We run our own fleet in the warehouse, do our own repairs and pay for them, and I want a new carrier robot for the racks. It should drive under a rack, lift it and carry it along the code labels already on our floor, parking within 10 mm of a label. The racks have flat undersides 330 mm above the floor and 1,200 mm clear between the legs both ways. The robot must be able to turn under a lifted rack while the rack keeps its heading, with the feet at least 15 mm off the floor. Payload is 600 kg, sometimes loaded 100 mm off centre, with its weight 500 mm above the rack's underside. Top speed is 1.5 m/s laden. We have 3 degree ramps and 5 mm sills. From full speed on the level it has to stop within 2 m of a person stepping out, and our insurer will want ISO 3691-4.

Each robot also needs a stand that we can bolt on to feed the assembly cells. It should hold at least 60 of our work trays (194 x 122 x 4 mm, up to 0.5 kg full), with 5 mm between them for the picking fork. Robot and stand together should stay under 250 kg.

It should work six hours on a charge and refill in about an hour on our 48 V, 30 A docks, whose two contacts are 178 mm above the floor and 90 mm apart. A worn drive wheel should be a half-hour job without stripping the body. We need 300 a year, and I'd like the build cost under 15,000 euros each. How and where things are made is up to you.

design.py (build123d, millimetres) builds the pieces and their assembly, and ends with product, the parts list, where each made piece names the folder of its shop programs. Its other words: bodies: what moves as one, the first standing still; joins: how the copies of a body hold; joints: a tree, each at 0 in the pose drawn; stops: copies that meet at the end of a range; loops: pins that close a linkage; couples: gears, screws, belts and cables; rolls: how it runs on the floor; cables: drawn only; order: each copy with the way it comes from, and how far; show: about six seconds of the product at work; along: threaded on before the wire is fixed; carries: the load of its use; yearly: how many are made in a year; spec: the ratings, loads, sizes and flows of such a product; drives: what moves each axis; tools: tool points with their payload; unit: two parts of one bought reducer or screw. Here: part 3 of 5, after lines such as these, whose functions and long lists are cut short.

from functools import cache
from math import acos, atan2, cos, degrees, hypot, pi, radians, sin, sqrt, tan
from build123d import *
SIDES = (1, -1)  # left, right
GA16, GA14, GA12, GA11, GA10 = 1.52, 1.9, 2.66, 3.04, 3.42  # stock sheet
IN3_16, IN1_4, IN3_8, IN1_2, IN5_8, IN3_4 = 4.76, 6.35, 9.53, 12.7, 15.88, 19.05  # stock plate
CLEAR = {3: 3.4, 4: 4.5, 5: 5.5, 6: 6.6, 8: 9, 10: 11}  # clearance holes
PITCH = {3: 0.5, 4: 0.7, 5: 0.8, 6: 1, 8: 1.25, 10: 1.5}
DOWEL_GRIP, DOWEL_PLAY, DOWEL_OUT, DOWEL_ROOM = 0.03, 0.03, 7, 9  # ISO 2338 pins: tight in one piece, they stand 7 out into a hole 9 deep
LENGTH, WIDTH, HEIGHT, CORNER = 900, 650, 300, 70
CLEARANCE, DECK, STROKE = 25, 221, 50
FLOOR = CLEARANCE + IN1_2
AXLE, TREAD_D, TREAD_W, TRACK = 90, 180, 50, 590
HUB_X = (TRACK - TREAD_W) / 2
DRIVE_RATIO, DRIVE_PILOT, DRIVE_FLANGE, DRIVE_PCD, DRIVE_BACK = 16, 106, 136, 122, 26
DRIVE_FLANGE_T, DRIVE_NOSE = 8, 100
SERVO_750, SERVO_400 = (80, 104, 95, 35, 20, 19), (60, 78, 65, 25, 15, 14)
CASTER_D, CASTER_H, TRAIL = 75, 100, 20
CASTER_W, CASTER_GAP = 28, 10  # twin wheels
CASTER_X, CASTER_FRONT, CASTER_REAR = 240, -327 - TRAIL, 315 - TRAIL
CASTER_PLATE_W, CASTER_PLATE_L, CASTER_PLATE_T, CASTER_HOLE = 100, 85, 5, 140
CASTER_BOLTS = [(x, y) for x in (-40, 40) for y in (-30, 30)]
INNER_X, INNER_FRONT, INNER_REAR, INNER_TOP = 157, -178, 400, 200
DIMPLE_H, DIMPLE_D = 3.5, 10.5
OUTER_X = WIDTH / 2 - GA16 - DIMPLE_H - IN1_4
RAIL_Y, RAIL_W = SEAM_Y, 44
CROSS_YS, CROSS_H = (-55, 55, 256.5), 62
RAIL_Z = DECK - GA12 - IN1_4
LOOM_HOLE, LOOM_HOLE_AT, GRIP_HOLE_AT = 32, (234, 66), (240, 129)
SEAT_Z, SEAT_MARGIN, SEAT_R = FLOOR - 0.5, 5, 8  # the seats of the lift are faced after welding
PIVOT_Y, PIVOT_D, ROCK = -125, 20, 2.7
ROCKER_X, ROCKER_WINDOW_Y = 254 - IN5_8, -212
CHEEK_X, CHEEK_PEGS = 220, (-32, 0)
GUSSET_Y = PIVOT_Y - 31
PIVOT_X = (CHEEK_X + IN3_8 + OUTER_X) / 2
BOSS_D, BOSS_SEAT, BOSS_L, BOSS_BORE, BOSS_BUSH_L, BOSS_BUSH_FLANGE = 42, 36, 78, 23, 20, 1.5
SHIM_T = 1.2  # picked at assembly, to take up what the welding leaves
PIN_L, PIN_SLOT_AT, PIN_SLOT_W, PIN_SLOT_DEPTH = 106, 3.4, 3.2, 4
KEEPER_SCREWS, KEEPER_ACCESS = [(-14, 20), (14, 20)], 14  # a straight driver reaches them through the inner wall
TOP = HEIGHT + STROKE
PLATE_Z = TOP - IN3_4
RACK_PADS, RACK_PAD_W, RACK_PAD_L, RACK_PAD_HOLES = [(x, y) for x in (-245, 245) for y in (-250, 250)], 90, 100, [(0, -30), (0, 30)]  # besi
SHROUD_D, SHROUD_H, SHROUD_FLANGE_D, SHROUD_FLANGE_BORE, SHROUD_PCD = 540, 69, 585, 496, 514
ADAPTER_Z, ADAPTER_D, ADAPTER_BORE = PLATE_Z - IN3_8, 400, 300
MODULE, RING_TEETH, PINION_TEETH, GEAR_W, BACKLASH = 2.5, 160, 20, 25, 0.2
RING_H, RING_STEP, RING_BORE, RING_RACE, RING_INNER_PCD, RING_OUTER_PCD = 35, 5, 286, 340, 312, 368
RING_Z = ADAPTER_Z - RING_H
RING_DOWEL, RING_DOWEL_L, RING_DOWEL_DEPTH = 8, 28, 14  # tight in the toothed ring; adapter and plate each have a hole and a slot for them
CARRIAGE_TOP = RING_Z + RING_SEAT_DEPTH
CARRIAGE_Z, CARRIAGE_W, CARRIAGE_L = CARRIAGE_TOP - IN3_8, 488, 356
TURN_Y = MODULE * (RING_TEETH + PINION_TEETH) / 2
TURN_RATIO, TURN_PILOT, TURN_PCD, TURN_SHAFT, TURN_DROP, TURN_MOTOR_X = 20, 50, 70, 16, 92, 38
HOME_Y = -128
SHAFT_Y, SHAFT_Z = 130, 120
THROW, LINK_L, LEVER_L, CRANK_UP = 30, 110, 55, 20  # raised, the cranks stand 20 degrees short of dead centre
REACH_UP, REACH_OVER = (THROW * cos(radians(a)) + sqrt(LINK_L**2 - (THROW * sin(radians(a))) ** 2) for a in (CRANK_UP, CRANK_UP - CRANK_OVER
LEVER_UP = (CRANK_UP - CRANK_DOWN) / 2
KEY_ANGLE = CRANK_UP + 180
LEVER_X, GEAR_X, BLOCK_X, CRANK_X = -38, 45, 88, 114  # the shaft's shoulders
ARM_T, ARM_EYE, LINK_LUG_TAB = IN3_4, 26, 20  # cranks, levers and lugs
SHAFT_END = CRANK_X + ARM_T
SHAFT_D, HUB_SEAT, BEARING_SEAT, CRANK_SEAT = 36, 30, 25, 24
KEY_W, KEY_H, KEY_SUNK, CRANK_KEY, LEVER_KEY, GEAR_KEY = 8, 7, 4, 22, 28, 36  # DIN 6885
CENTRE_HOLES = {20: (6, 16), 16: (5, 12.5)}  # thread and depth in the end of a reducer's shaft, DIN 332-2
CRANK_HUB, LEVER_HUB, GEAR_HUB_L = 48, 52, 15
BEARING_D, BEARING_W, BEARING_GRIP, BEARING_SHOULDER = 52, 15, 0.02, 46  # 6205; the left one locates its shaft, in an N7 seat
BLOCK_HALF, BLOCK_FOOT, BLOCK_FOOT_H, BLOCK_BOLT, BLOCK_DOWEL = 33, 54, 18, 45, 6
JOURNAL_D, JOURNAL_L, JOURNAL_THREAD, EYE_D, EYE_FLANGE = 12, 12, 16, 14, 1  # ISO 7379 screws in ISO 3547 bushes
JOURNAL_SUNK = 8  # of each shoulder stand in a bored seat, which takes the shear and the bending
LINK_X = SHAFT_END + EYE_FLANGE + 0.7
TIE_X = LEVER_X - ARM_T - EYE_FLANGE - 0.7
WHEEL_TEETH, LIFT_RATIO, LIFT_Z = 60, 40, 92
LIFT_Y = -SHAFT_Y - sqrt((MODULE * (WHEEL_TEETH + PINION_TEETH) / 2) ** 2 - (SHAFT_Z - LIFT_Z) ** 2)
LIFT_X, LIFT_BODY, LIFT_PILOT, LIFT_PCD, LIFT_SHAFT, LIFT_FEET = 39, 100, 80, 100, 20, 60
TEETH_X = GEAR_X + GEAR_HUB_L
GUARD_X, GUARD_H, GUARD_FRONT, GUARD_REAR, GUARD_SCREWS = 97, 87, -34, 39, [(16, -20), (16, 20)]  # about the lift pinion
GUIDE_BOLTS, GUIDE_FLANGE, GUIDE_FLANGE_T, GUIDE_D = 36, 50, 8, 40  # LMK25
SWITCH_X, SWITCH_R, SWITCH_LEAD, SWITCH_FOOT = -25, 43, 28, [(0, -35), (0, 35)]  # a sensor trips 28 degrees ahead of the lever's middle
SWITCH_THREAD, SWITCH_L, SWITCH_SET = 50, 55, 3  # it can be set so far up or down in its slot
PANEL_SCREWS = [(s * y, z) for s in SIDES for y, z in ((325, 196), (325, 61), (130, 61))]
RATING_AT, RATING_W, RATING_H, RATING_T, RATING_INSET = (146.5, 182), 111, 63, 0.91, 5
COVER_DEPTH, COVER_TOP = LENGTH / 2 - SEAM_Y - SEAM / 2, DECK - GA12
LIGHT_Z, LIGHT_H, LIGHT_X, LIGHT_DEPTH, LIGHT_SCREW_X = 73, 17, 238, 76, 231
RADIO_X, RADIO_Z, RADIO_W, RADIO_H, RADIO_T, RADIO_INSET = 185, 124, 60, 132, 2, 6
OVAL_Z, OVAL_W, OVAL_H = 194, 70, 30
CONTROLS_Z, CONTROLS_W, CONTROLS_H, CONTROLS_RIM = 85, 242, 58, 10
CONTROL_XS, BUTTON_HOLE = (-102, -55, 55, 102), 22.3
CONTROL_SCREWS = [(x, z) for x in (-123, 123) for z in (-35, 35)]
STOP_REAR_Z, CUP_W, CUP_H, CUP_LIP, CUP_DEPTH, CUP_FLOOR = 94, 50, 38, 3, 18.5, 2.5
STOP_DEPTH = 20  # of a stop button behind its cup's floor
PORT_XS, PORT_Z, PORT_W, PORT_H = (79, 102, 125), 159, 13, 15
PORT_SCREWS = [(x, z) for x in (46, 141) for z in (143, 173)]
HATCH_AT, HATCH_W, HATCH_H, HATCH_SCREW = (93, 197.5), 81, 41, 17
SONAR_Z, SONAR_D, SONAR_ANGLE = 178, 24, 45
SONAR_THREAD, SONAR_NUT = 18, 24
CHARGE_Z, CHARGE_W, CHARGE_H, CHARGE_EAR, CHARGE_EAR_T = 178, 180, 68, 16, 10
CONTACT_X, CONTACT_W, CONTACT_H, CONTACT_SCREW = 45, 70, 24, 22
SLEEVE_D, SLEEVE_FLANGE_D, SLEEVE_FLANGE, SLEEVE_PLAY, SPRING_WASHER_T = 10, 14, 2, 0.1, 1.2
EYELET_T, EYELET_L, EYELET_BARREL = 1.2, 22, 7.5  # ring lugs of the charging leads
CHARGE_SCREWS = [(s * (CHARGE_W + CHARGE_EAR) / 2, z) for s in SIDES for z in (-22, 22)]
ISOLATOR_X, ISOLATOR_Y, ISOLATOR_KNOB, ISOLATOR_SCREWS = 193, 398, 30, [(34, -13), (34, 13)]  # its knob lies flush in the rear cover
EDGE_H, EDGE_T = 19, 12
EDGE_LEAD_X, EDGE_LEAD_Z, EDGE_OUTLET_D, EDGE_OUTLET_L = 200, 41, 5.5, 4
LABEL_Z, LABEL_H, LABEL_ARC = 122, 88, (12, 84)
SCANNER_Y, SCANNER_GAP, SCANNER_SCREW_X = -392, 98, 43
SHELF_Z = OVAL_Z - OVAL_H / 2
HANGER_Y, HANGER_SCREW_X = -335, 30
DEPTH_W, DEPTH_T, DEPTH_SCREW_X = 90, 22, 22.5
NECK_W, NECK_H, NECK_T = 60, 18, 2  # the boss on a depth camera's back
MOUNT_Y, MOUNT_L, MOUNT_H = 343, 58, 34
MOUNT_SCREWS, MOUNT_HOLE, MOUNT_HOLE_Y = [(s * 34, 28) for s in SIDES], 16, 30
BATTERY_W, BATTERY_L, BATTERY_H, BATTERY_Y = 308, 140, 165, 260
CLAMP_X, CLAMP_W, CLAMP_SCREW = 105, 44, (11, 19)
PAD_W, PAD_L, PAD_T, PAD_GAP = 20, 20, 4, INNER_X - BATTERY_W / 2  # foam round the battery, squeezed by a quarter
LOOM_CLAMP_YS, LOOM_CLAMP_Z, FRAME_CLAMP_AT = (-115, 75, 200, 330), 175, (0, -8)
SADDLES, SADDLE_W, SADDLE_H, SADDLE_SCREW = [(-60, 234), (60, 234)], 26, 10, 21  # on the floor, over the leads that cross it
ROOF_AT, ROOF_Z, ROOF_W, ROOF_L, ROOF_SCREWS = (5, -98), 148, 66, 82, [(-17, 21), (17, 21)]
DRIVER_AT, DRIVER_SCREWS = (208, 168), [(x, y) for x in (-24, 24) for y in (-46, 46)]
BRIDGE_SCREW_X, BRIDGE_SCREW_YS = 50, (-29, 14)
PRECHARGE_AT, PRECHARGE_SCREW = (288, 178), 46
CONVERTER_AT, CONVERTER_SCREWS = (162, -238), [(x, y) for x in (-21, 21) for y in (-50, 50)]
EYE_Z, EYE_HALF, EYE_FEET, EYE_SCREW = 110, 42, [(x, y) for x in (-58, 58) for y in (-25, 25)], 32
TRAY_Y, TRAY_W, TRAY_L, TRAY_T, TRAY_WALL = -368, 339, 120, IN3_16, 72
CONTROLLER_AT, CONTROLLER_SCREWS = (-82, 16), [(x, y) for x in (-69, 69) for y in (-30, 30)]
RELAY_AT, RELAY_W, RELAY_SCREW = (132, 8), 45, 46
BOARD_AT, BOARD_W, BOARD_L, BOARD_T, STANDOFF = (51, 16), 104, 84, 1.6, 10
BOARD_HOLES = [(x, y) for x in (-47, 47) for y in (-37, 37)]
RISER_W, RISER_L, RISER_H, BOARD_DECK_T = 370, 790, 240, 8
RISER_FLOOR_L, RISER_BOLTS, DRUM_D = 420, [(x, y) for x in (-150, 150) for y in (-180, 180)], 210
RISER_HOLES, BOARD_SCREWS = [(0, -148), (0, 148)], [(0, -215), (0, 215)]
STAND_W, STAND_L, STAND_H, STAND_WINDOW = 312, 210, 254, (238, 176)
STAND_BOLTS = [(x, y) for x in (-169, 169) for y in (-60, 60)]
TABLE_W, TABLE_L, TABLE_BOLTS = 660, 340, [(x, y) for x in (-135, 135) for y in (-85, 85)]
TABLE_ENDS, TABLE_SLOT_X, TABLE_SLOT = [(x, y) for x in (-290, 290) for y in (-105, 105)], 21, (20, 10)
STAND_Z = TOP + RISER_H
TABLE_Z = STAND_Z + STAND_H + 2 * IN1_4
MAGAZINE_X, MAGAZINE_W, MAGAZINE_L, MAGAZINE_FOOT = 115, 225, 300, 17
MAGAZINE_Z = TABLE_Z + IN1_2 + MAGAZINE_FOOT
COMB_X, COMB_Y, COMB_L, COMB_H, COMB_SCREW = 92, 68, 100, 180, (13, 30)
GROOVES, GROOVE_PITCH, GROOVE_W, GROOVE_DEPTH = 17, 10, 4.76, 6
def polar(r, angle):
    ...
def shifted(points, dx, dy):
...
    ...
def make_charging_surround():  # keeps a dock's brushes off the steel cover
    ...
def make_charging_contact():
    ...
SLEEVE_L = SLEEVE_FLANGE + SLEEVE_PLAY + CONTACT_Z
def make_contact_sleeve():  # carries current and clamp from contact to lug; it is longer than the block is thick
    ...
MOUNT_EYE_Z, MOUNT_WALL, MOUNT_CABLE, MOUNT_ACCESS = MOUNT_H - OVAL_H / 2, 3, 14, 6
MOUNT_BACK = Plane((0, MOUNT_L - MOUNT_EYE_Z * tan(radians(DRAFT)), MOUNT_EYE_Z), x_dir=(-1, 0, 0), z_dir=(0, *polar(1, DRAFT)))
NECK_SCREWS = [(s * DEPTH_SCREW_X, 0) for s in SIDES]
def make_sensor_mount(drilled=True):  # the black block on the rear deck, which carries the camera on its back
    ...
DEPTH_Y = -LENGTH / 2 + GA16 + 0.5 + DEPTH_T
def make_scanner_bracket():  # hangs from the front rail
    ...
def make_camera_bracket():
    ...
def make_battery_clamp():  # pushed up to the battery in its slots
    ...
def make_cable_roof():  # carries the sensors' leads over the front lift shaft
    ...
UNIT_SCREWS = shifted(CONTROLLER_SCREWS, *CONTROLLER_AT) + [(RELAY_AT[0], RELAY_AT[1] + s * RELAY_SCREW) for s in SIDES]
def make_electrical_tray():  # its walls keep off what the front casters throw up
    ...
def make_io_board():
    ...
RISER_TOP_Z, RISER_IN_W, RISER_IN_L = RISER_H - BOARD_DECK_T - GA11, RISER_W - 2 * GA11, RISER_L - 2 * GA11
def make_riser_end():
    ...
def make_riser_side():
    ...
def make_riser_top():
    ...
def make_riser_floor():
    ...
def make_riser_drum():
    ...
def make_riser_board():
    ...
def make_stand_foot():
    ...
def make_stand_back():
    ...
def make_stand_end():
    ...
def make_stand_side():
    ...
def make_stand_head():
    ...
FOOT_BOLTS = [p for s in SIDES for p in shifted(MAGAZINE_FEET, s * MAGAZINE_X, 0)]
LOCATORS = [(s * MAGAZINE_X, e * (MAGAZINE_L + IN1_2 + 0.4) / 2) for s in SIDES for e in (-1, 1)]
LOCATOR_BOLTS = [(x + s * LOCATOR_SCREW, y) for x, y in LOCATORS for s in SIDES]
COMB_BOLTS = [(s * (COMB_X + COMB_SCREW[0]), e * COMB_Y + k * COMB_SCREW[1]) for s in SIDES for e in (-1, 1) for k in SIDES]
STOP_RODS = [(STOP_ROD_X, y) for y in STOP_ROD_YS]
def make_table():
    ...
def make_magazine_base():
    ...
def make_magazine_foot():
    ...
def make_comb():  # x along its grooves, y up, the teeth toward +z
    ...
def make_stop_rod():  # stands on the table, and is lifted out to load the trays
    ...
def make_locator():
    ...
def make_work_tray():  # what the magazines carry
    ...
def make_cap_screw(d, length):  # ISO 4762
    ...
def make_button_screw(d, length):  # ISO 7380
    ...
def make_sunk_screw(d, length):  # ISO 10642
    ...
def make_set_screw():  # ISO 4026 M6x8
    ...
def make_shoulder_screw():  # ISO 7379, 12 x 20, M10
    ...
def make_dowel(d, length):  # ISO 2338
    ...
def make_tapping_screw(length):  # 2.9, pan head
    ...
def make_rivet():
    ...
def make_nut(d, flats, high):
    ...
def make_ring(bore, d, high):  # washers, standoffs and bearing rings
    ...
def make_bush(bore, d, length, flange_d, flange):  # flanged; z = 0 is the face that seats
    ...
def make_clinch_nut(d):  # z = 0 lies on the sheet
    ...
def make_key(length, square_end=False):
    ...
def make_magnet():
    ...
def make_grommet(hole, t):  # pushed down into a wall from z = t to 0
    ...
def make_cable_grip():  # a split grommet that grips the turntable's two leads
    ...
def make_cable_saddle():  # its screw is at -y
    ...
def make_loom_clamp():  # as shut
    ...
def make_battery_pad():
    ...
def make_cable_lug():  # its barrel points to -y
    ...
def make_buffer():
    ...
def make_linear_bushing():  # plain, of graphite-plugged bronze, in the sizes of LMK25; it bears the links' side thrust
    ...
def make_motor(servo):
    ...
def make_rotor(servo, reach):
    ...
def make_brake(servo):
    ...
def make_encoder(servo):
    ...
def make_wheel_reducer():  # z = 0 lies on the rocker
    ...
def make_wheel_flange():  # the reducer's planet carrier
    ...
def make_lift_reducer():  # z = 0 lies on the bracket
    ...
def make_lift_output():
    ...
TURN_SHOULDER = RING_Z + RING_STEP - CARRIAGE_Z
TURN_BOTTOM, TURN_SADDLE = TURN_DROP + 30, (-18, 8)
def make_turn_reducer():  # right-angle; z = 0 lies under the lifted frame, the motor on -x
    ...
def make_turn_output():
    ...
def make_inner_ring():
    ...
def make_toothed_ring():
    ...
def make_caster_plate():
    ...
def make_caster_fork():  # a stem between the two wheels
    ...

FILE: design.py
def make_caster_wheel():  # both wheels, on their axle
    inner, outer = CASTER_GAP / 2, CASTER_GAP / 2 + CASTER_W
    with BuildPart() as part:
        side = [(0, outer), (12, outer), (14, outer - 5), (25, outer - 5), (27, outer), (31, outer), (31, inner), (7.5, inner)]
        revolve(turned(*side, *[(r, -z) for r, z in side[::-1]]), Axis.Z)
    return part.part


def make_caster_tyre():
    with BuildPart() as part:
        revolve(turned((31, CASTER_W / 2), (CASTER_D / 2, CASTER_W / 2, 3), (CASTER_D / 2, -CASTER_W / 2, 3), (31, -CASTER_W / 2)), Axis.Z)
    return part.part


# Bought electrics and sensors


def footed(w, l, screws, size):
    """The mounting foot of a unit, 3.5 thick."""
    extrude(mirrored((w / 2, -l / 2, 3), (w / 2, l / 2, 3)), amount=3.5)
    drill(level(3.5), screws, CLEAR[size], 3.5)


def make_battery():
    with BuildPart() as part:
        block(-BATTERY_W / 2, BATTERY_W / 2, 0, BATTERY_L, 0, BATTERY_H)
        fillet(part.edges().filter_by(Axis.X), 4)
        for x in (-58, 58):
            block(x - 15, x + 15, BATTERY_L, BATTERY_L + 22, 15, 125)  # keyed plugs for load, charge and data
        handle = Plane.XZ.offset(-BATTERY_L)
        with BuildSketch(handle):  # the pull handle, folded flat
            with Locations((0, 144)):
                RectangleRounded(116, 34, 10)
                RectangleRounded(100, 18, 3, mode=Mode.SUBTRACT)
        extrude(amount=-8)
    return part.part


def make_servo_driver():
    with BuildPart() as part:
        footed(64, 104, DRIVER_SCREWS, 5)
        block(-32, 32, -36, 36, 3.5, 138)
        for s in SIDES:
            for y in range(-27, 28, 9):
                block(s * 32 - 5, s * 32 + 5, y - 2, y + 2, 10, 140, Mode.SUBTRACT)
            block(s * 21 - 8, s * 21 + 8, -40, 40, 28, 134)  # plug strips on both ends
    return part.part


def make_contactor():
    with BuildPart() as part:
        footed(112, 42, [(s * BRIDGE_SCREW_X, 0) for s in SIDES], 4)
        with BuildSketch():
            RectangleRounded(66, 42, 12)
        extrude(amount=52)
        for x in (-18, 18):
            block(x - 7, x + 7, -7, 7, 52, 64)
    return part.part


def make_fuse_holder():
    with BuildPart() as part:
        footed(112, 30, [(s * BRIDGE_SCREW_X, 0) for s in SIDES], 4)
        block(-42, 42, -15, 15, 3.5, 22)
        block(-16, 16, -12, 12, 22, 34)
        for x in (-30, 30):
            block(x - 7, x + 7, -7, 7, 22, 36)
    return part.part


def make_converter():
    with BuildPart() as part:
        footed(60, 112, CONVERTER_SCREWS, 5)
        block(-30, 30, -42, 42, 3.5, 38)
        for x in range(-25, 26, 10):
            block(x - 3, x + 3, -28, 28, 30, 38, Mode.SUBTRACT)
        for e in SIDES:
            block(-26, 26, e * 35 - 6, e * 35 + 6, 38, 46)  # terminal strips
    return part.part


def make_precharge_relay():
    with BuildPart() as part:
        footed(36, 104, [(0, s * PRECHARGE_SCREW) for s in SIDES], 5)
        block(-16, 16, 6, 38, 3.5, 40)
        block(-14, 14, -38, 2, 3.5, 18)  # the resistor
    return part.part


def make_isolator():  # its knob points to +y
    face, axis = LENGTH / 2 - ISOLATOR_Y, STOP_REAR_Z - FLOOR
    with BuildPart() as part:
        block(-25, 42, -21, 21, 0, 3.5)
        block(-25, 25, -21, 21, 3.5, axis + 30)
        with BuildSketch(Plane.XZ):
            with Locations((0, axis)):
                Circle(ISOLATOR_KNOB / 2)
        extrude(amount=-face)
        with BuildSketch(Plane.XZ.offset(-face)):  # finger wells on both sides of its grip
            with Locations((0, axis)):
                Circle(ISOLATOR_KNOB / 2 - 1.5)
                Rectangle(5, ISOLATOR_KNOB, mode=Mode.SUBTRACT)
        extrude(amount=10, mode=Mode.SUBTRACT)
        for k in SIDES:
            block(k * 14 - 7, k * 14 + 7, -k * 13 - 7, -k * 13 + 7, axis + 30, axis + 50)
        drill(level(3.5), ISOLATOR_SCREWS, CLEAR[5])
    return part.part


def make_controller():
    with BuildPart() as part:
        footed(150, 84, CONTROLLER_SCREWS, 4)
        block(-62, 62, -42, 42, 3.5, 40)
        for y in range(-14, 15, 7):
            block(-62, 62, y - 2, y + 2, 34, 40, Mode.SUBTRACT)
        for s in SIDES:
            block(-56, 56, s * 30 - 8, s * 30 + 8, 40, 48)  # socket strips
    return part.part


def make_safety_relay():
    with BuildPart() as part:
        footed(RELAY_W, 104, [(0, s * RELAY_SCREW) for s in SIDES], 4)
        extrude(Plane.YZ * mirrored((39, 3.5), (39, 62), (18, 62), (18, 78)), amount=RELAY_W / 2, both=True)
    return part.part


def make_speaker():  # faces -x
    middle = sum(BRIDGE_SCREW_YS) / 2
    with BuildPart() as part:
        footed(112, 60, [(s * BRIDGE_SCREW_X, y - middle) for s in SIDES for y in BRIDGE_SCREW_YS], 4)
        block(-42, 10, -30, 30, 3.5, 64)
        with Locations(Location((-40, 0, 34), (0, -90, 0))):
            Cone(12, 26, 4, mode=Mode.SUBTRACT)
    return part.part


def make_code_camera():  # looks toward -z through its light ring
    with BuildPart() as part:
        footed(50, 76, [(0, s * EYE_SCREW) for s in SIDES], 4)
        block(-25, 25, -25, 25, 3.5, 38)
        revolve(turned((0, 0), (23, 0), (23, -14), (13, -14), (10, -8), (0, -8)), Axis.Z)
    return part.part


def make_rack_camera():  # looks up through the plate
    with BuildPart() as part:
        footed(76, 44, RACK_EYE_SCREWS, 4)
        block(-22, 22, -22, 22, 3.5, 26)
        revolve(turned((0, 26), (20, 26), (20, 36), (12, 36), (9, 32), (0, 32)), Axis.Z)
    return part.part


def make_proximity_switch():  # M12 x 1; its face is at z = 0
    with BuildPart() as part:
        barrel(12, -SWITCH_THREAD, 0)
        barrel(8, -SWITCH_L, 0)
    return part.part


def make_scanner():  # z = 0 lies on its shelf
    deck = DECK - SHELF_Z
    with BuildPart() as part:
        footed(95, 24, [(s * SCANNER_SCREW_X, 0) for s in SIDES], 3)
        with BuildSketch():
            RectangleRounded(62, 62, 8)
        extrude(amount=deck - 6)
        revolve(turned((0, deck - 6), (34, deck - 6), (31, deck + 33), (37.5, deck + 33), (37.5, deck + 40, 4), (18, deck + 45, 60), (0, deck + 45)), Axis.Z)
    return part.part


def make_scanner_lamp():
    deck = DECK - SHELF_Z
    with BuildPart() as part:
        revolve(turned((33.62, deck - 1), (34.2, deck - 1), (31.9, deck + 29), (31.31, deck + 29)), Axis.Z, 18)
    return part.part


def make_depth_camera():  # its back is at z = 0, and it looks toward +z
    with BuildPart() as part:
        with BuildSketch():
            RectangleRounded(DEPTH_W, OVAL_H, 2)
        extrude(amount=DEPTH_T)
        with BuildSketch(level(DEPTH_T)):
            SlotOverall(OVAL_W - 1, OVAL_H - 1)
        extrude(amount=2)
        with BuildSketch():
            RectangleRounded(NECK_W, NECK_H, 2)
        extrude(amount=-NECK_T)
        drill(Plane.XZ.offset(OVAL_H / 2), [(s * DEPTH_SCREW_X, DEPTH_T / 2) for s in SIDES], 3, 6)
        drill(level(-NECK_T, down=True), NECK_SCREWS, 3, 6)
    return part.part


def make_sonar():
    with BuildPart() as part:
        revolve(turned((0, 1), (SONAR_D / 2, 1, 0.6), (SONAR_D / 2, 0), (SONAR_THREAD / 2, 0), (SONAR_THREAD / 2, -18), (6, -18), (6, -24), (0, -24)), Axis.Z)
    return part.part

def make_port_module():  # z = 0 lies against the cover
    with BuildPart() as part:
        block(41, 146, 138, 178, -5, 0)
        block(68, 136, 147, 171, -24, -5)
        for x in PORT_XS:
            block(x - PORT_W / 2 + 0.6, x + PORT_W / 2 - 0.6, PORT_Z - PORT_H / 2 + 0.6, PORT_Z + PORT_H / 2 - 0.6, 0, GA16)
            block(x - 4, x + 4, PORT_Z - 5, PORT_Z + 5, -10, GA16, Mode.SUBTRACT)
        drill(level(0), PORT_SCREWS, 3, 5)
    return part.part


def make_antenna():
    with BuildPart() as part:
        block(-16, 16, -45, 45, -1.2, 0)
        block(-4, 4, 30, 40, -6, -1.2)
    return part.part


def make_light_strip():
    with BuildPart() as part:
        extrude(corner_strip(CORNER - GA16 - LENS_T, 2, LENS_ALONG - 2, LENS_BACK), amount=5, both=True)
    return part.part


def make_panel_switch(bezel, knob):
    """A 22 mm switch with a flush button, or with a knob so high."""
    with BuildPart() as part:
        revolve(turned((0, -30), (10, -30), (10, -14), (11, -14), (11, 0), (bezel / 2, 0), (bezel / 2, 1.5), (bezel / 2 - 1.5, 3), (9, 3), (9, 2), (8, 2), (8, 3.4, 0.8), (0, 3.4)), Axis.Z)
        if knob:
            block(-2.5, 2.5, -9, 9, 3, 3 + knob)
    return part.part


def make_stop_button():  # its contacts lie in its short body, and its lead leaves at the side
    with BuildPart() as part:
        revolve(turned((0, -STOP_DEPTH), (10, -STOP_DEPTH), (10, -13), (11, -13), (11, 0), (14, 0), (14, 8), (9, 8), (9, 15), (14.5, 15), (14.5, 22, 2), (7, 24.5, 20), (0, 24.5)), Axis.Z)
    return part.part


def make_safety_edge():
    with BuildPart() as part:
        section = folded(EDGE_T, CORNER, (-WIDTH / 2 - EDGE_T, COVER_DEPTH), (-WIDTH / 2 - EDGE_T, -EDGE_T), (WIDTH / 2 + EDGE_T, -EDGE_T), (WIDTH / 2 + EDGE_T, COVER_DEPTH))
        extrude(Pos(0, 0, CLEARANCE) * section, amount=EDGE_H, dir=(0, 0, 1))
        skin = [f for f in part.faces() if f.center().Y < -EDGE_T + 0.01 or abs(f.center().X) > WIDTH / 2 + EDGE_T - 0.01 or (f.radius or 0) > CORNER + 1]
        fillet([e for f in skin for e in f.edges() if abs(e.tangent_at(0).Z) < 0.5], 7)
        with Locations(Location((EDGE_LEAD_X, 0, EDGE_LEAD_Z), (90, 0, 0))):
            Cylinder(EDGE_OUTLET_D / 2, 2 * EDGE_OUTLET_L)  # the moulded outlet of its lead
    return part.part


def make_label():
    with BuildPart() as part:
        revolve(turned((CORNER, 0), (CORNER + 0.2, 0), (CORNER + 0.2, LABEL_H), (CORNER, LABEL_H)), Axis.Z, LABEL_ARC[1] - LABEL_ARC[0])
    return part.part


# Places


def at(x, y, z, turn=0):
    return Location((x, y, z), (0, 0, turn))


def over(points, z):
    return [at(x, y, z) for x, y in points]


def under(points, z):
    return [Location((x, y, z), (180, 0, 0)) for x, y in points]


def across(x, y=0, z=0, s=1):
    """Local z along s * x, local y up."""
    return Location(Plane((x, y, z), x_dir=(0, s, 0), z_dir=(s, 0, 0)))


def swung(x, y, z, angle, s=1):
    """Local z along s * x, local x so many degrees from upright toward the rear."""
    return Location(Plane((x, y, z), x_dir=(0, sin(radians(angle)), cos(radians(angle))), z_dir=(s, 0, 0)))


def facing(x, y, z):
    """Local z toward the front, local y up."""
    return Location(Plane((x, y, z), x_dir=(1, 0, 0), z_dir=(0, -1, 0)))


def on(place, points, z=0):
    return [place * Pos(x, y, z) for x, y in points]


def plates(x, t, y=0, z=0):
    """The left and the right one of two upright plates whose inner faces lie at +x and -x."""
    return [across(x, y, z), across(-x - t, y, z)]


FLIP = Rot(180, 0, 0)
FRONT, REAR = ENDS = at(0, -LENGTH / 2, 0), at(0, LENGTH / 2, 0, 180)
SKIN = facing(0, 0, 0)
CORNERS = [Location((s * (WIDTH / 2 - CORNER), e * (LENGTH / 2 - CORNER), LIGHT_Z), (180 * (e < 0), 180 * (s < 0), 0)) for e in (-1, 1) for s in SIDES]
PANELS = [across(s * WIDTH / 2, s=-s) for s in SIDES]
DRIVES = [across(s * (ROCKER_X + IN5_8), 0, AXLE, s) for s in SIDES]
DRIVE_MOTORS = [place * Pos(0, 0, -DRIVE_BACK) for place in DRIVES]
HUBS = [across(s * HUB_X, 0, AXLE, s) for s in SIDES]
PIVOTS = [across(s * PIVOT_X + k * BOSS_L / 2, PIVOT_Y, AXLE, k) for s in SIDES for k in SIDES]
GUIDES = [at(x, y, CARRIAGE_Z, turn) * FLIP for (x, y), turn in zip(POSTS, GUIDE_TURNS)]
FEET = [swung(s * (WIDTH / 2 - GA16), y, z, 180 * (s * y > 0), s) for e in (0, 2) for s in SIDES for y, z in FOOT_SCREWS[e : e + 2]]
SHAFT_YS = (-SHAFT_Y, SHAFT_Y)
SHAFT_ENDS = [(s, y) for y in SHAFT_YS for s in SIDES]
PIN_DZ, PIN_DY = polar(THROW, CRANK_UP)
TIE_DZ, TIE_DY = polar(LEVER_L, LEVER_UP)
LINKS = [swung(s * LINK_X, y + PIN_DY, SHAFT_Z + PIN_DZ, degrees(atan2(-PIN_DY, REACH_UP - PIN_DZ)), s) for s, y in SHAFT_ENDS]
TIE = swung(TIE_X, TIE_DY - SHAFT_Y, SHAFT_Z + TIE_DZ, 90, -1)
EYES = [place * Pos(x, 0, 0) for x in (0, LINK_L) for place in LINKS] + on(TIE, [(0, 0), (2 * SHAFT_Y, 0)])
KEYED = lambda x, y, r: swung(0, y, SHAFT_Z, KEY_ANGLE) * Location((r, 0, x), (0, 90, 0))
MESH = degrees(atan2(LIFT_Y + SHAFT_Y, LIFT_Z - SHAFT_Z))
LIFT_UNIT, LIFT_MOTOR = across(LIFT_X, LIFT_Y, LIFT_Z), across(LIFT_X - LIFT_BODY, LIFT_Y, LIFT_Z)
LIFT_OUTPUT = swung(LIFT_X, LIFT_Y, LIFT_Z, MESH + 180 + (180 + (MESH - KEY_ANGLE) * WHEEL_TEETH) / PINION_TEETH)
TURN_MOTOR = swung(-TURN_MOTOR_X, TURN_Y, CARRIAGE_Z - TURN_DROP, -90)
TURN_OUTPUT = at(0, TURN_Y, CARRIAGE_Z, 180 / PINION_TEETH - 90)
PINION_SEATS = [LIFT_OUTPUT * Pos(0, 0, TEETH_X - LIFT_X), TURN_OUTPUT * Pos(0, 0, TURN_SHOULDER)]
SWITCH_PLACES = [across(SWITCH_X, SHAFT_Y + y, SHAFT_Z + z, -1) for y, z in SWITCHES] + [at(0, HOME_Y, CARRIAGE_TOP)]
SWITCH_REACH, SWITCH_GRIP = (SWITCH_X - LEVER_X - 2,) * 2 + (ADAPTER_Z - CARRIAGE_TOP - 2,), (GA11, GA11, IN3_8)
CONTROLS = FRONT * facing(0, GA16, CONTROLS_Z)
CUPS = [CONTROLS, REAR * facing(0, 0, STOP_REAR_Z)]
CHARGER = REAR * facing(0, GA16 + CHARGE_EAR_T, CHARGE_Z)
EYELET_Z = CONTACT_Z - SLEEVE_L
SONARS = [REAR * Location(corner_plane(s, SONAR_Z, SONAR_ANGLE)) for s in SIDES]
SONAR_GRIP = CORNER - sqrt((CORNER - GA16) ** 2 - (SONAR_NUT / 2) ** 2)
RADIOS = on(FRONT * SKIN, [(s * RADIO_X, RADIO_Z) for s in SIDES])
MOUNT_FACE = at(0, MOUNT_Y, DECK) * Location(MOUNT_BACK)
DEPTH_CAMERAS = [facing(0, DEPTH_Y, OVAL_Z), MOUNT_FACE * Pos(0, 0, NECK_T)]
TRAY = at(0, TRAY_Y, FLOOR)
BRIDGE_TOP = CASTER_H + IN3_8
BRIDGE_FEET = [(x + k * BRIDGE_SCREW_X, y + dy) for x, y in CASTERS[2:] for dy in BRIDGE_SCREW_YS for k in SIDES]
PADS = [across(s * BATTERY_W / 2, BATTERY_Y + y, FLOOR + BATTERY_H / 2, s) for s in SIDES for y in (30, BATTERY_L - 30)] + over([(s * CLAMP_X, BATTERY_Y + BATTERY_L - 5 - PAD_L / 2) for s in SIDES], FLOOR + BATTERY_H)
LOOM_CLAMPS = [across(s * (INNER_X + IN1_4), y, LOOM_CLAMP_Z, s) for s in SIDES for y in LOOM_CLAMP_YS] + [at(*FRAME_CLAMP_AT, CARRIAGE_Z, 90) * FLIP, at(ROOF_AT[0], ROOF_AT[1] - ROOF_L / 2, ROOF_Z, 90)]
SADDLE_PLACES = over(SADDLES, FLOOR) + [Location((TURN_SADDLE[0], TURN_Y + TURN_SADDLE[1], CARRIAGE_Z - TURN_BOTTOM), (0, 180, 0))]
MAGAZINES = [at(s * MAGAZINE_X, 0, MAGAZINE_Z) for s in SIDES]
WHEEL_Y = [(x, y + TRAIL, CASTER_D / 2) for x, y in CASTERS]

if __name__ == "__main__":

    def copies(piece, places):
        return [place * piece for place in places]

    assembly = Compound(children=[
        at(0, 0, CLEARANCE) * make_floor_plate(),  # Floor plate-1
        *copies(make_inner_wall(), plates(INNER_X, IN1_4)),  # Inner wall
        *copies(make_outer_wall(), plates(OUTER_X, IN1_4)),  # Outer wall
        *copies(make_cross_member(), [facing(0, y + IN1_4 / 2, FLOOR) for y in CROSS_YS]),  # Cross member
        *copies(make_gusset(), [facing(s * (INNER_X + IN1_4 + CHEEK_X) / 2, GUSSET_Y + IN1_4 / 2, FLOOR) for s in SIDES]),  # Gusset
        *copies(make_pivot_cheek(), plates(CHEEK_X, IN3_8, PIVOT_Y, AXLE)),  # Pivot cheek
        across(LEVER_X - (ARM_T + IN5_8) / 2) * make_lift_stop(),  # Lift stop-1
        *copies(make_post_socket(), over(POSTS, FLOOR)),  # Post socket
        *copies(make_caster_bridge(), [at(CASTER_X, CASTER_REAR, CASTER_H), Location((-CASTER_X, CASTER_REAR, BRIDGE_TOP), (0, 180, 0))]),  # Caster bridge
        *copies(make_deck_rail(), [at(0, -RAIL_Y, RAIL_Z, 180), at(0, RAIL_Y, RAIL_Z)]),  # Deck rail
        *copies(make_deck_lug(), [at(x, y, RAIL_Z, 180 * (x < 0)) for x, y in DECK_SCREWS[-4:]]),  # Deck lug
        *copies(make_grommet(LOOM_HOLE, IN1_4), [across(s * INNER_X, *LOOM_HOLE_AT, s) for s in SIDES]),  # Wall grommet
        across(INNER_X, *GRIP_HOLE_AT) * make_cable_grip(),  # Cable grip-1
        *copies(make_cable_saddle(), SADDLE_PLACES),  # Cable saddle
        *copies(make_cap_screw(5, 12), [place * Pos(0, -SADDLE_SCREW, 3.5) for place in SADDLE_PLACES]),  # Saddle screw
        *copies(make_loom_clamp(), LOOM_CLAMPS),  # Loom clamp
        *copies(make_buffer(), over(BUFFERS, FLOOR)),  # Buffer

        *copies(make_rocker(), plates(ROCKER_X, IN5_8, 0, AXLE)),  # Rocker
        *copies(make_rocker_boss(), [across(s * (PIVOT_X - BOSS_L / 2), PIVOT_Y, AXLE, s) for s in SIDES]),  # Rocker boss
        *copies(make_caster_pad(), [at(x, y, CASTER_H, 180 * (x < 0)) for x, y in CASTERS[:2]]),  # Caster pad
        *copies(make_bush(PIVOT_D + 0.05, BOSS_BORE + 0.05, BOSS_BUSH_L, 30, BOSS_BUSH_FLANGE), PIVOTS),  # Pivot bush
        *copies(make_ring(PIVOT_D + 0.1, 28, SHIM_T), [place * Pos(0, 0, BOSS_BUSH_FLANGE) for place in PIVOTS]),  # Pivot shim
        *copies(make_pivot_pin(), [swung(s * (CHEEK_X - PIN_SLOT_AT - PIN_SLOT_W + 0.08), PIVOT_Y, AXLE, 0, s) for s in SIDES]),  # Pivot pin
        *copies(make_keeper(), plates(CHEEK_X - GA11, GA11, PIVOT_Y, AXLE)),  # Keeper
        *copies(make_button_screw(5, 12), [across(s * (CHEEK_X - GA11), PIVOT_Y + y, AXLE + z, -s) for s in SIDES for y, z in KEEPER_SCREWS]),  # Keeper screw
        *copies(make_caster_plate(), over(CASTERS, CASTER_H)),  # Caster plate
        *copies(make_caster_fork(), over(CASTERS, CASTER_H)),  # Caster fork
        *copies(make_caster_wheel(), [across(*p) for p in WHEEL_Y]),  # Caster wheel
        *copies(make_caster_tyre(), [across(x + s * (CASTER_W + CASTER_GAP) / 2, y, z) for x, y, z in WHEEL_Y for s in SIDES]),  # Caster tyre
        *copies(make_cap_screw(8, 14), [p for c in CASTERS for p in under(shifted(CASTER_BOLTS, *c), CASTER_H - CASTER_PLATE_T)]),  # Caster screw

        *copies(make_wheel_reducer(), DRIVES),  # Wheel reducer
        *copies(make_wheel_flange(), DRIVES),  # Wheel flange
        *copies(make_motor(SERVO_750), DRIVE_MOTORS),  # Wheel motor
        *copies(make_rotor(SERVO_750, DRIVE_BACK + 9.5), DRIVE_MOTORS),  # Wheel rotor
        *copies(make_brake(SERVO_750), DRIVE_MOTORS),  # Wheel brake
        *copies(make_encoder(SERVO_750), DRIVE_MOTORS),  # Wheel encoder
        *copies(make_wheel_shield(), [place * Pos(0, 0, DRIVE_FLANGE_T) for place in DRIVES]),  # Wheel shield
        *copies(make_cap_screw(6, 20), [p for place in DRIVES for p in on(place, DRIVE_BOLTS, DRIVE_FLANGE_T + GA16)]),  # Drive screw
        *copies(make_wheel_hub(), HUBS),  # Wheel hub
        *copies(make_tread(), HUBS),  # Tread
        *copies(make_cap_screw(8, 20), [p for place in HUBS for p in on(place, HUB_BOLTS, HUB_WEB)]),  # Hub screw
        HUBS[0] * Pos(0, 0, HUB_WEB) * make_plain_cap(),  # Plain cap-1
        *copies(make_magnet(), on(HUBS[0], MAGNETS, HUB_WEB)),  # Magnet
        HUBS[1] * Pos(0, 0, HUB_WEB) * make_screwed_cap(),  # Screwed cap-1
        *copies(make_sunk_screw(4, 20), on(HUBS[1], CAP_BOLTS, TREAD_W)),  # Cap screw

        *copies(make_lift_shaft(), [swung(0, y, SHAFT_Z, KEY_ANGLE) for y in SHAFT_YS]),  # Lift shaft
        *copies(make_key(CRANK_KEY, True), [KEYED(s * CRANK_KEY_X, y, CRANK_SEAT / 2 - KEY_SUNK) * Rot(0, 0, 180 * (s > 0)) for s, y in SHAFT_ENDS]),  # Crank key
        *copies(make_key(LEVER_KEY), [KEYED(LEVER_KEY_X, y, HUB_SEAT / 2 - KEY_SUNK) for y in SHAFT_YS]),  # Lever key
        KEYED(GEAR_KEY_X, -SHAFT_Y, HUB_SEAT / 2 - KEY_SUNK) * make_key(GEAR_KEY),  # Gear key-1
        swung(GEAR_X, -SHAFT_Y, SHAFT_Z, KEY_ANGLE) * make_lift_wheel(),  # Lift wheel-1
        *copies(make_lever(), [swung(LEVER_X, y, SHAFT_Z, KEY_ANGLE, -1) for y in SHAFT_YS]),  # Lever
        *copies(make_crank(), [swung(s * CRANK_X, y, SHAFT_Z, KEY_ANGLE, s) for s, y in SHAFT_ENDS]),  # Crank
        *copies(make_set_screw(), [KEYED(x, y, seat / 2 - KEY_SUNK + KEY_H + 8) for y in SHAFT_YS for x, seat in SET_SCREWS] + [KEYED(GEAR_X + GEAR_HUB_L / 2, -SHAFT_Y, HUB_SEAT / 2 - KEY_SUNK + KEY_H + 8)]),  # Set screw
        *copies(make_pillow_block(), [across(BLOCK_X, y, SHAFT_Z) for y in SHAFT_YS]),  # Pillow block
        *copies(make_floating_block(), [across(-BLOCK_X, y, SHAFT_Z, -1) for y in SHAFT_YS]),  # Floating block
        *copies(make_ring(BEARING_SEAT, 33.6, BEARING_W), [across(s * BLOCK_X, y, SHAFT_Z, s) for s, y in SHAFT_ENDS]),  # Bearing inner
        *copies(make_ring(33.7, BEARING_D, BEARING_W), [across(s * BLOCK_X, y, SHAFT_Z, s) for s, y in SHAFT_ENDS]),  # Bearing outer
        *copies(make_cap_screw(8, 30), over(BLOCK_SCREWS, SEAT_Z + BLOCK_FOOT_H)),  # Block screw
        *copies(make_dowel(BLOCK_DOWEL, 16), over(LIFT_DOWELS, SEAT_Z + DOWEL_OUT - 16)),  # Block dowel
        *copies(make_link(), LINKS),  # Link
        TIE * make_tie_rod(),  # Tie rod-1
        *copies(make_bush(JOURNAL_D + 0.02, EYE_D + 0.05, 8, 20, EYE_FLANGE), [place * FLIP for place in EYES]),  # Eye bush
        *copies(make_shoulder_screw(), [place * Pos(0, 0, SHAFT_END - JOURNAL_SUNK - LINK_X) for place in EYES]),  # Shoulder screw
        LIFT_UNIT * make_gearmotor_bracket(),  # Gearmotor bracket-1
        LIFT_UNIT * make_lift_reducer(),  # Lift reducer-1
        LIFT_OUTPUT * make_lift_output(),  # Lift output-1
        LIFT_MOTOR * make_motor(SERVO_750),  # Lift motor-1
        LIFT_MOTOR * make_rotor(SERVO_750, LIFT_BODY - 60.5),  # Lift rotor-1
        LIFT_MOTOR * make_brake(SERVO_750),  # Lift brake-1
        LIFT_MOTOR * make_encoder(SERVO_750),  # Lift encoder-1
        *copies(make_sunk_screw(6, 30), on(LIFT_UNIT, LIFT_BOLTS, IN3_4)),  # Gearmotor screw
        *copies(make_cap_screw(10, 30), over(LIFT_SCREWS, SEAT_Z + BLOCK_FOOT_H)),  # Bracket screw
        PINION_SEATS[0] * make_lift_pinion(),  # Lift pinion-1
        *copies(make_end_plate(), [place * Pos(0, 0, GEAR_W) for place in PINION_SEATS]),  # End plate
        PINION_SEATS[0] * Pos(0, 0, GEAR_W + IN3_16) * make_button_screw(6, 20),  # Pinion screw-1
        PINION_SEATS[1] * Pos(0, 0, GEAR_W + IN3_16) * make_button_screw(5, 16),  # Turn pinion screw-1
        at(GUARD_X, LIFT_Y, FLOOR) * make_gear_guard(),  # Gear guard-1
        *copies(make_guide_post(), over(POSTS, FLOOR)),  # Guide post
        *copies(make_sunk_screw(10, 30), under(POSTS, CLEARANCE)),  # Post screw
        at(0, SHAFT_Y, FLOOR) * make_switch_bracket(),  # Switch bracket-1
        *copies(make_proximity_switch(), [place * Pos(0, 0, reach) for place, reach in zip(SWITCH_PLACES, SWITCH_REACH)]),  # Proximity switch
        *copies(make_nut(12, 18, 6), [place * Pos(0, 0, z) for place, grip in zip(SWITCH_PLACES, SWITCH_GRIP) for z in (0, -grip - 6)]),  # Switch nut

        at(0, 0, CARRIAGE_Z) * make_lifted_frame(),  # Lifted frame-1
        at(0, TURN_Y, CARRIAGE_TOP) * make_pinion_fence(),  # Pinion fence-1
        *copies(make_link_lug(), [across(s * CRANK_X, y, SHAFT_Z + REACH_UP, s) for s, y in SHAFT_ENDS]),  # Link lug
        *copies(make_linear_bushing(), GUIDES),  # Linear bushing
        *copies(make_nut_plate(), [place * Pos(0, 0, GUIDE_FLANGE_T) for place in GUIDES]),  # Nut plate
        *copies(make_cap_screw(5, 25), over(GUIDE_SCREWS, CARRIAGE_TOP)),  # Bushing screw
        at(0, TURN_Y, CARRIAGE_Z) * make_turn_reducer(),  # Turn reducer-1
        TURN_OUTPUT * make_turn_output(),  # Turn output-1
        TURN_MOTOR * make_motor(SERVO_400),  # Turn motor-1
        TURN_MOTOR * make_rotor(SERVO_400, TURN_MOTOR_X - 10.5),  # Turn rotor-1
        TURN_MOTOR * make_brake(SERVO_400),  # Turn brake-1
        TURN_MOTOR * make_encoder(SERVO_400),  # Turn encoder-1
        *copies(make_sunk_screw(5, 18), over(shifted(TURN_BOLTS, 0, TURN_Y), CARRIAGE_TOP)),  # Turn screw
        PINION_SEATS[1] * make_turn_pinion(),  # Turn pinion-1
        at(0, 0, RING_Z) * make_inner_ring(),  # Inner ring-1
        at(0, 0, RING_Z) * make_toothed_ring(),  # Toothed ring-1
        *copies(make_cap_screw(8, 30), over(RING_BOLTS, RING_Z + RING_H - RING_STEP - 8.5)),  # Ring screw
        at(0, 0, CARRIAGE_TOP) * make_rack_camera(),  # Rack camera-1
        at(0, 0, ADAPTER_Z) * make_adapter(),  # Adapter-1
        *copies(make_sunk_screw(8, 25), over(ADAPTER_BOLTS, PLATE_Z)),  # Adapter screw
        *copies(make_dowel(RING_DOWEL, RING_DOWEL_L), over(RING_DOWELS, PLATE_Z + DOWEL_OUT - RING_DOWEL_L)),  # Ring dowel
        at(0, 0, PLATE_Z) * make_top_plate(),  # Top plate-1
        *copies(make_sunk_screw(8, 30), over(PLATE_BOLTS, TOP)),  # Plate screw
        *copies(make_rack_pad(), over(RACK_PADS, TOP)),  # Rack pad
        *copies(make_sunk_screw(6, 30), over(RACK_PAD_SCREWS, TOP + IN5_8)),  # Rack pad screw
        at(0, 0, PLATE_Z - GA14) * make_shroud_flange(),  # Shroud flange-1
        at(0, 0, PLATE_Z - GA14 - SHROUD_H) * make_shroud(),  # Shroud-1
        *copies(make_button_screw(4, 10), under(SHROUD_BOLTS, PLATE_Z - GA14)),  # Shroud screw

        at(0, BATTERY_Y, FLOOR) * make_battery(),  # Battery-1
        *copies(make_battery_pad(), PADS),  # Battery pad
        *copies(make_battery_clamp(), [at(s * CLAMP_X, BATTERY_Y + BATTERY_L, FLOOR) for s in SIDES]),  # Battery clamp
        *copies(make_cap_screw(6, 12), over(CLAMP_SCREWS, FLOOR + GA11)),  # Clamp screw
        *copies(make_servo_driver(), [at(s * DRIVER_AT[0], DRIVER_AT[1], FLOOR) for s in SIDES]),  # Servo driver
        at(CASTER_X, CASTER_REAR + BRIDGE_SCREW_YS[0], BRIDGE_TOP) * make_contactor(),  # Contactor-1
        at(CASTER_X, CASTER_REAR + BRIDGE_SCREW_YS[1], BRIDGE_TOP) * make_fuse_holder(),  # Fuse holder-1
        at(*CONVERTER_AT, FLOOR) * make_converter(),  # Converter-1
        at(*PRECHARGE_AT, FLOOR) * make_precharge_relay(),  # Precharge relay-1
        at(ISOLATOR_X, ISOLATOR_Y, FLOOR) * make_isolator(),  # Isolator-1
        at(-CASTER_X, CASTER_REAR + sum(BRIDGE_SCREW_YS) / 2, BRIDGE_TOP) * make_speaker(),  # Speaker-1
        at(0, 0, FLOOR) * make_camera_bracket(),  # Camera bracket-1
        at(0, 0, EYE_Z) * make_code_camera(),  # Floor camera-1
        at(*ROOF_AT, FLOOR) * make_cable_roof(),  # Cable roof-1
        *copies(make_cap_screw(5, 12), over(BRACKET_FEET[:6], FLOOR + GA11) + over(BRACKET_FEET[6:], FLOOR + TRAY_T) + over(HOOD_FEET, FLOOR + GA11) + over(UNIT_FEET, FLOOR + 3.5)),  # Foot screw
        *copies(make_cap_screw(4, 10), over(BRIDGE_FEET, BRIDGE_TOP + 3.5) + over([(0, s * EYE_SCREW) for s in SIDES], EYE_Z + 3.5) + over(RACK_EYE_SCREWS, CARRIAGE_TOP + 3.5)),  # Unit screw
        TRAY * make_electrical_tray(),  # Electrical tray-1
        TRAY * Pos(*CONTROLLER_AT, TRAY_T) * make_controller(),  # Controller-1

        TRAY * Pos(*RELAY_AT, TRAY_T) * make_safety_relay(),  # Safety relay-1
        *copies(make_cap_screw(4, 8), on(TRAY, UNIT_SCREWS, TRAY_T + 3.5)),  # Tray screw
        *copies(make_ring(3, 4.2, STANDOFF), on(TRAY, shifted(BOARD_HOLES, *BOARD_AT))),  # Standoff
        TRAY * Pos(*BOARD_AT, STANDOFF) * make_io_board(),  # IO board-1
        *copies(make_button_screw(3, 6), on(TRAY, shifted(BOARD_HOLES, *BOARD_AT), STANDOFF + BOARD_T)),  # Board screw
        at(0, 0, 0) * make_scanner_bracket(),  # Scanner bracket-1
        *copies(make_clinch_nut(4), under([(s * HANGER_SCREW_X, HANGER_Y) for s in SIDES], RAIL_Z - GA11) + under([(0, s * EYE_SCREW) for s in SIDES], EYE_Z - GA11)),  # Bracket nut
        *copies(make_sunk_screw(4, 12), over([(s * HANGER_SCREW_X, HANGER_Y) for s in SIDES], COVER_TOP)),  # Hanger screw
        at(0, SCANNER_Y, SHELF_Z) * make_scanner(),  # Scanner-1
        at(0, SCANNER_Y, SHELF_Z, -123) * make_scanner_lamp(),  # Scanner lamp-1
        *copies(make_depth_camera(), DEPTH_CAMERAS),  # Depth camera
        *copies(make_cap_screw(3, 8), over([(s * SCANNER_SCREW_X, SCANNER_Y) for s in SIDES], SHELF_Z + 3.5) + under([(s * DEPTH_SCREW_X, DEPTH_Y - DEPTH_T / 2) for s in SIDES], SHELF_Z - GA11)
                + [p * FLIP for p in on(MOUNT_FACE, NECK_SCREWS, -MOUNT_WALL)]),  # Sensor screw

        at(0, 0, COVER_TOP) * make_deck(),  # Deck-1
        *copies(make_sunk_screw(3, 8), over(DECK_SCREWS, DECK)),  # Deck screw
        PANELS[0] * make_left_panel(),  # Left panel-1
        PANELS[1] * make_right_panel(),  # Right panel-1
        *copies(make_button_screw(5, 8), [p * FLIP for place in PANELS for p in on(place, PANEL_SCREWS, DIMPLE_H)]),  # Panel screw
        PANELS[0] * Pos(*RATING_AT, -RATING_T) * make_rating_plate(),  # Rating plate-1
        *copies(make_rivet(), on(PANELS[0], shifted(RATING_HOLES, *RATING_AT), GA16)),  # Rivet
        FRONT * make_front_cover(),  # Front cover-1
        REAR * make_rear_cover(),  # Rear cover-1
        FRONT * Pos(0, 0, COVER_TOP) * make_left_top(),  # Left top-1
        FRONT * Pos(0, 0, COVER_TOP) * make_right_top(),  # Right top-1
        REAR * Pos(0, 0, COVER_TOP) * make_rear_top(),  # Rear top-1
        *copies(make_cover_foot(), FEET),  # Cover foot
        *copies(make_sunk_screw(4, 10), FEET),  # Cover screw
        *copies(make_light_lens(), [corner * LENS_TURN.inverse() for corner in CORNERS]),  # Light lens
        *copies(make_light_strip(), CORNERS),  # Light strip
        *copies(make_button_screw(3, 8), [p for end in ENDS for p in on(end * SKIN, LIGHT_SCREWS)]),  # Lens screw
        *copies(make_nut(3, 5.5, 2.4), [p for end in ENDS for p in on(end * SKIN, LIGHT_SCREWS, -GA16 - LENS_T - 2.4)]),  # Lens nut
        *copies(make_safety_edge(), ENDS),  # Safety edge
        *copies(make_label(), [FRONT * at(s * (WIDTH / 2 - CORNER), CORNER, LABEL_Z, s * LABEL_ARC[s < 0] - 90) for s in SIDES]),  # Warning label
        CONTROLS * Pos(0, 0, -GA11) * make_control_panel(),  # Control panel-1
        CONTROLS * Pos(CONTROL_XS[0], 0, 0) * Rot(0, 0, 35) * make_panel_switch(35, 3),  # Key switch-1
        CONTROLS * Pos(CONTROL_XS[1], 0, 0) * make_panel_switch(26, 0),  # Reset button-1
        CONTROLS * Pos(CONTROL_XS[2], 0, 0) * make_panel_switch(25, 3),  # Mode switch-1
        CONTROLS * Pos(CONTROL_XS[3], 0, 0) * make_panel_switch(26, 0),  # Start button-1
        *copies(make_stop_cup(), CUPS),  # Stop cup
        *copies(make_stop_button(), [cup * Pos(0, 0, -CUP_DEPTH) for cup in CUPS]),  # Stop button
        *copies(make_nut(22, 26, 4), on(CONTROLS, [(x, 0) for x in CONTROL_XS], -GA11 - 4) + [cup * Pos(0, 0, -CUP_DEPTH - CUP_FLOOR - 4) for cup in CUPS]),  # Panel nut
        *copies(make_radio_window(), RADIOS),  # Radio window
        *copies(make_antenna(), RADIOS),  # Antenna
        FRONT * SKIN * Pos(*HATCH_AT) * make_hatch(),  # Hatch-1
        FRONT * facing(0, GA16, 0) * make_port_module(),  # Port module-1
        *copies(make_button_screw(3, 5), on(FRONT * SKIN, shifted(CONTROL_SCREWS, 0, CONTROLS_Z) + PORT_SCREWS) + on(FRONT * SKIN, shifted(HATCH_HOLES, *HATCH_AT), GA16) + on(FRONT * SKIN, RADIO_SCREWS, RADIO_T)),  # Face screw
        *copies(make_clinch_nut(3), [p * FLIP for p in on(FRONT * SKIN, FACE_NUTS, -GA16)]),  # Face nut
        *copies(make_sonar(), SONARS),  # Sonar
        *copies(make_nut(SONAR_THREAD, SONAR_NUT, 4), [place * Pos(0, 0, -SONAR_GRIP - 4) for place in SONARS]),  # Sonar nut
        CHARGER * make_charging_block(),  # Charging block-1
        REAR * facing(0, 0, CHARGE_Z) * make_charging_surround(),  # Charging surround-1
        *copies(make_button_screw(4, 10), on(REAR * SKIN, shifted(CHARGE_SCREWS, 0, CHARGE_Z))),  # Charger screw
        *copies(make_charging_contact(), on(CHARGER, [(s * CONTACT_X, 0) for s in SIDES], CONTACT_Z)),  # Charging contact
        *copies(make_sunk_screw(5, 20), on(CHARGER, CONTACT_FIXINGS, CHARGE_T + 1)),  # Contact screw
        *copies(make_sunk_screw(5, 25), on(CHARGER, TERMINALS, CHARGE_T + 1)),  # Terminal screw
        *copies(make_contact_sleeve(), on(CHARGER, TERMINALS, EYELET_Z)),  # Contact sleeve
        *copies(make_cable_lug(), on(CHARGER, TERMINALS, EYELET_Z)),  # Cable lug
        *copies(make_ring(5.3, 11, SPRING_WASHER_T), on(CHARGER, TERMINALS, EYELET_Z - EYELET_T - SPRING_WASHER_T)),  # Spring washer
        *copies(make_nut(5, 8, 4.7), on(CHARGER, CONTACT_FIXINGS, -4.7) + on(CHARGER, TERMINALS, EYELET_Z - EYELET_T - SPRING_WASHER_T - 4.7)),  # Contact nut
        at(0, MOUNT_Y + MOUNT_HOLE_Y, COVER_TOP) * make_grommet(MOUNT_HOLE, GA12),  # Top grommet-1
        at(0, MOUNT_Y, DECK) * make_sensor_mount(),  # Sensor mount-1
        *copies(make_tapping_screw(9.5), under(shifted(MOUNT_SCREWS, 0, MOUNT_Y), COVER_TOP)),  # Mount screw

        at(0, 0, TOP) * make_riser_floor(),  # Riser floor-1
        at(0, 0, TOP + GA11, 90) * make_riser_drum(),  # Riser drum-1
        *copies(make_riser_side(), plates(RISER_IN_W / 2, GA11, 0, TOP)),  # Riser side
        at(0, 0, TOP + RISER_TOP_Z) * make_riser_top(),  # Riser top-1
        *copies(make_riser_end(), [facing(0, -RISER_IN_L / 2, TOP), facing(0, RISER_L / 2, TOP)]),  # Riser end
        *copies(make_cap_screw(8, 20), over(RISER_BOLTS, TOP + GA11)),  # Riser screw
        at(0, 0, STAND_Z - BOARD_DECK_T) * make_riser_board(),  # Riser board-1
        at(0, 0, STAND_Z) * make_stand_foot(),  # Stand foot-1
        facing(0, GA11 - STAND_L / 2, STAND_Z + IN1_4) * make_stand_end(),  # Stand end-1
        facing(0, STAND_L / 2, STAND_Z + IN1_4) * make_stand_back(),  # Stand back-1
        *copies(make_stand_side(), plates(STAND_W / 2 - GA11, GA11, 0, STAND_Z + IN1_4)),  # Stand side
        at(0, 0, TABLE_Z - IN1_4) * make_stand_head(),  # Stand head-1
        *copies(make_clinch_nut(6), under(STAND_BOLTS + BOARD_SCREWS, TOP + RISER_TOP_Z)),  # Riser nut
        *copies(make_cap_screw(6, 22), over(STAND_BOLTS, STAND_Z + IN1_4)),  # Stand screw
        at(0, 0, TABLE_Z) * make_table(),  # Table-1
        *copies(make_sunk_screw(6, 20), over(TABLE_BOLTS + TABLE_ENDS, TABLE_Z + IN1_2) + over(BOARD_SCREWS, STAND_Z)),  # Table screw
        *copies(make_locator(), [facing(x, y + IN1_2 / 2, TABLE_Z + IN1_2) for x, y in LOCATORS]),  # Locator
        *copies(make_cap_screw(5, 20), over(LOCATOR_BOLTS, TABLE_Z + IN1_2 + 10)),  # Locator screw
        *copies(make_magazine_foot(), over(FOOT_BOLTS, TABLE_Z + IN1_2)),  # Magazine foot
        *copies(make_sunk_screw(6, 40), under(FOOT_BOLTS, TABLE_Z)),  # Magazine screw
        *copies(make_magazine_base(), MAGAZINES),  # Magazine base
        *copies(make_comb(), [place * across(s * COMB_X, e * COMB_Y, IN1_2, -s) for place in MAGAZINES for s in SIDES for e in (-1, 1)]),  # Comb
        *copies(make_stop_rod(), [p for place in MAGAZINES for p in on(place, STOP_RODS, -MAGAZINE_FOOT)]),  # Stop rod
        *copies(make_sunk_screw(5, 25), [p * FLIP for place in MAGAZINES for p in on(place, COMB_BOLTS)]),  # Comb screw
        *copies(make_work_tray(), [p for place in MAGAZINES for p in on(place, [(0, -COMB_Y), (0, COMB_Y)], IN1_2 + 2 * GROOVE_PITCH - GROOVE_W / 2)]),  # Work tray
    ])


def n(name, *numbers):
    return [f"{name}-{k}" for k in numbers or (1,)]


def run(name, first, last):
    return n(name, *range(first, last + 1))


def each(number, *names):
    return [f"{name}-{number}" for name in names]


def nth(name, k, size):
    """The k-th set of so many copies."""
    return run(name, size * (k - 1) + 1, size * k)


def put(names, way, travel):
    return {"put": names, "from": list(way), "travel": travel}


def group(name, *steps):
    return {"group": name, "steps": [{"put": steps[0]}, *steps[1:]]}


def way_of(place, s=1):
    return [round(s * v, 6) for v in Plane(place).z_dir]


def made(material, finish, *names):
    return {name: {"folder": name.lower().replace(" ", "_"), "material": material, "finish": finish} for name in names}


def standard(size, *names):
    return {name: {"bought": size} for name in names}


def bought(what, finish, grams, *threads, material=None):
    return {"bought": what, "finish": finish, "grams": grams, **({"threads": list(threads)} if threads else {}), **({"material": material} if material else {})}


def thread(d, start, end, male=False, pitch=None):
    return {"male": male, "d": d, "pitch": pitch or PITCH[d], "from": list(start), "to": list(end)}


def tapped(d, points, z0, z1):
    return [thread(d, (x, y, z0), (x, y, z1)) for x, y in points]


def centre_thread(d, shoulder):
    size, deep = CENTRE_HOLES[d]
    end = shoulder + GEAR_W - 1
    return thread(size, (0, 0, end), (0, 0, end - deep))


def servo(name, what, heavy):
    return {
        f"{name} motor": bought(what, "black paint", 1700 if heavy else 750, material="aluminium"),
        f"{name} rotor": bought(what, "steel", 750 if heavy else 300, material="steel"),
        f"{name} brake": bought(what, "dark grey paint", 650 if heavy else 350, material="steel"),
        f"{name} encoder": bought(what, "black plastic", 100 if heavy else 70, material="plastic"),
    }


def switch(what, finish):
    return bought(what, finish, 45, thread(22, (0, 0, 0), (0, 0, -13), True, 1), material="plastic")


def hinge(name, parent, point, axis, **more):
    return {"name": name, "type": "hinge", "on": parent, "moves": name, "at": list(point), "axis": list(axis), **more}


UP, DOWN, LEFT, RIGHT, AHEAD, ASTERN = (0, 0, 1), (0, 0, -1), (1, 0, 0), (-1, 0, 0), (0, -1, 0), (0, 1, 0)
HANDS = ((1, "left", 1), (2, "right", -1))
CASTER_NAMES = ("front left", "front right", "rear left", "rear right")
GREY, DARK = "#c9cbc8 paint", "#26282a paint"
WHEEL_UNIT = "planetary servo wheel gearmotor 48 V 750 W 16:1 with encoder and 3.2 N m spring brake, rated for emergency stops of 800 J"
LIFT_GEARMOTOR = "planetary servo gearmotor 48 V 750 W 40:1 with brake and encoder"
TURN_GEARMOTOR = "right-angle planetary servo gearmotor 48 V 400 W 20:1 with brake and encoder"
CASTER = "twin-wheel swivel castor 75 x 2 x 28, antistatic polyurethane (under 10 Mohm), 450 kg"  # the rear ones earth the frame
SLEWING_RING = "slewing bearing, four-point ball, sealed, module 2.5, 160 teeth, with two reamed dowel holes"
SCANNER = "safety laser scanner 24 V 4 W, PL d, with two OSSD outputs and a 3 m protective field"

PIECES = {
    **made("structural steel S355", DARK, "Floor plate", "Inner wall", "Outer wall", "Cross member", "Gusset", "Pivot cheek", "Lift stop", "Post socket", "Caster bridge", "Deck rail", "Deck lug", "Rocker", "Rocker boss", "Caster pad", "Lifted frame", "Link lug", "Pinion fence"),
    **made("mild steel S235", "zinc steel", "Keeper", "Link", "Tie rod", "Adapter", "Switch bracket", "Camera bracket", "Battery clamp", "Cable roof", "Gear guard", "Electrical tray", "End plate", "Nut plate"),
    **made("mild steel S235", "black paint", "Scanner bracket"),
    **made("steel DC01", DARK, "Wheel shield"),
    **made("hardened shaft steel", "steel", "Pivot pin", "Guide post"),
    **made("steel C45", "zinc steel", "Wheel hub"),
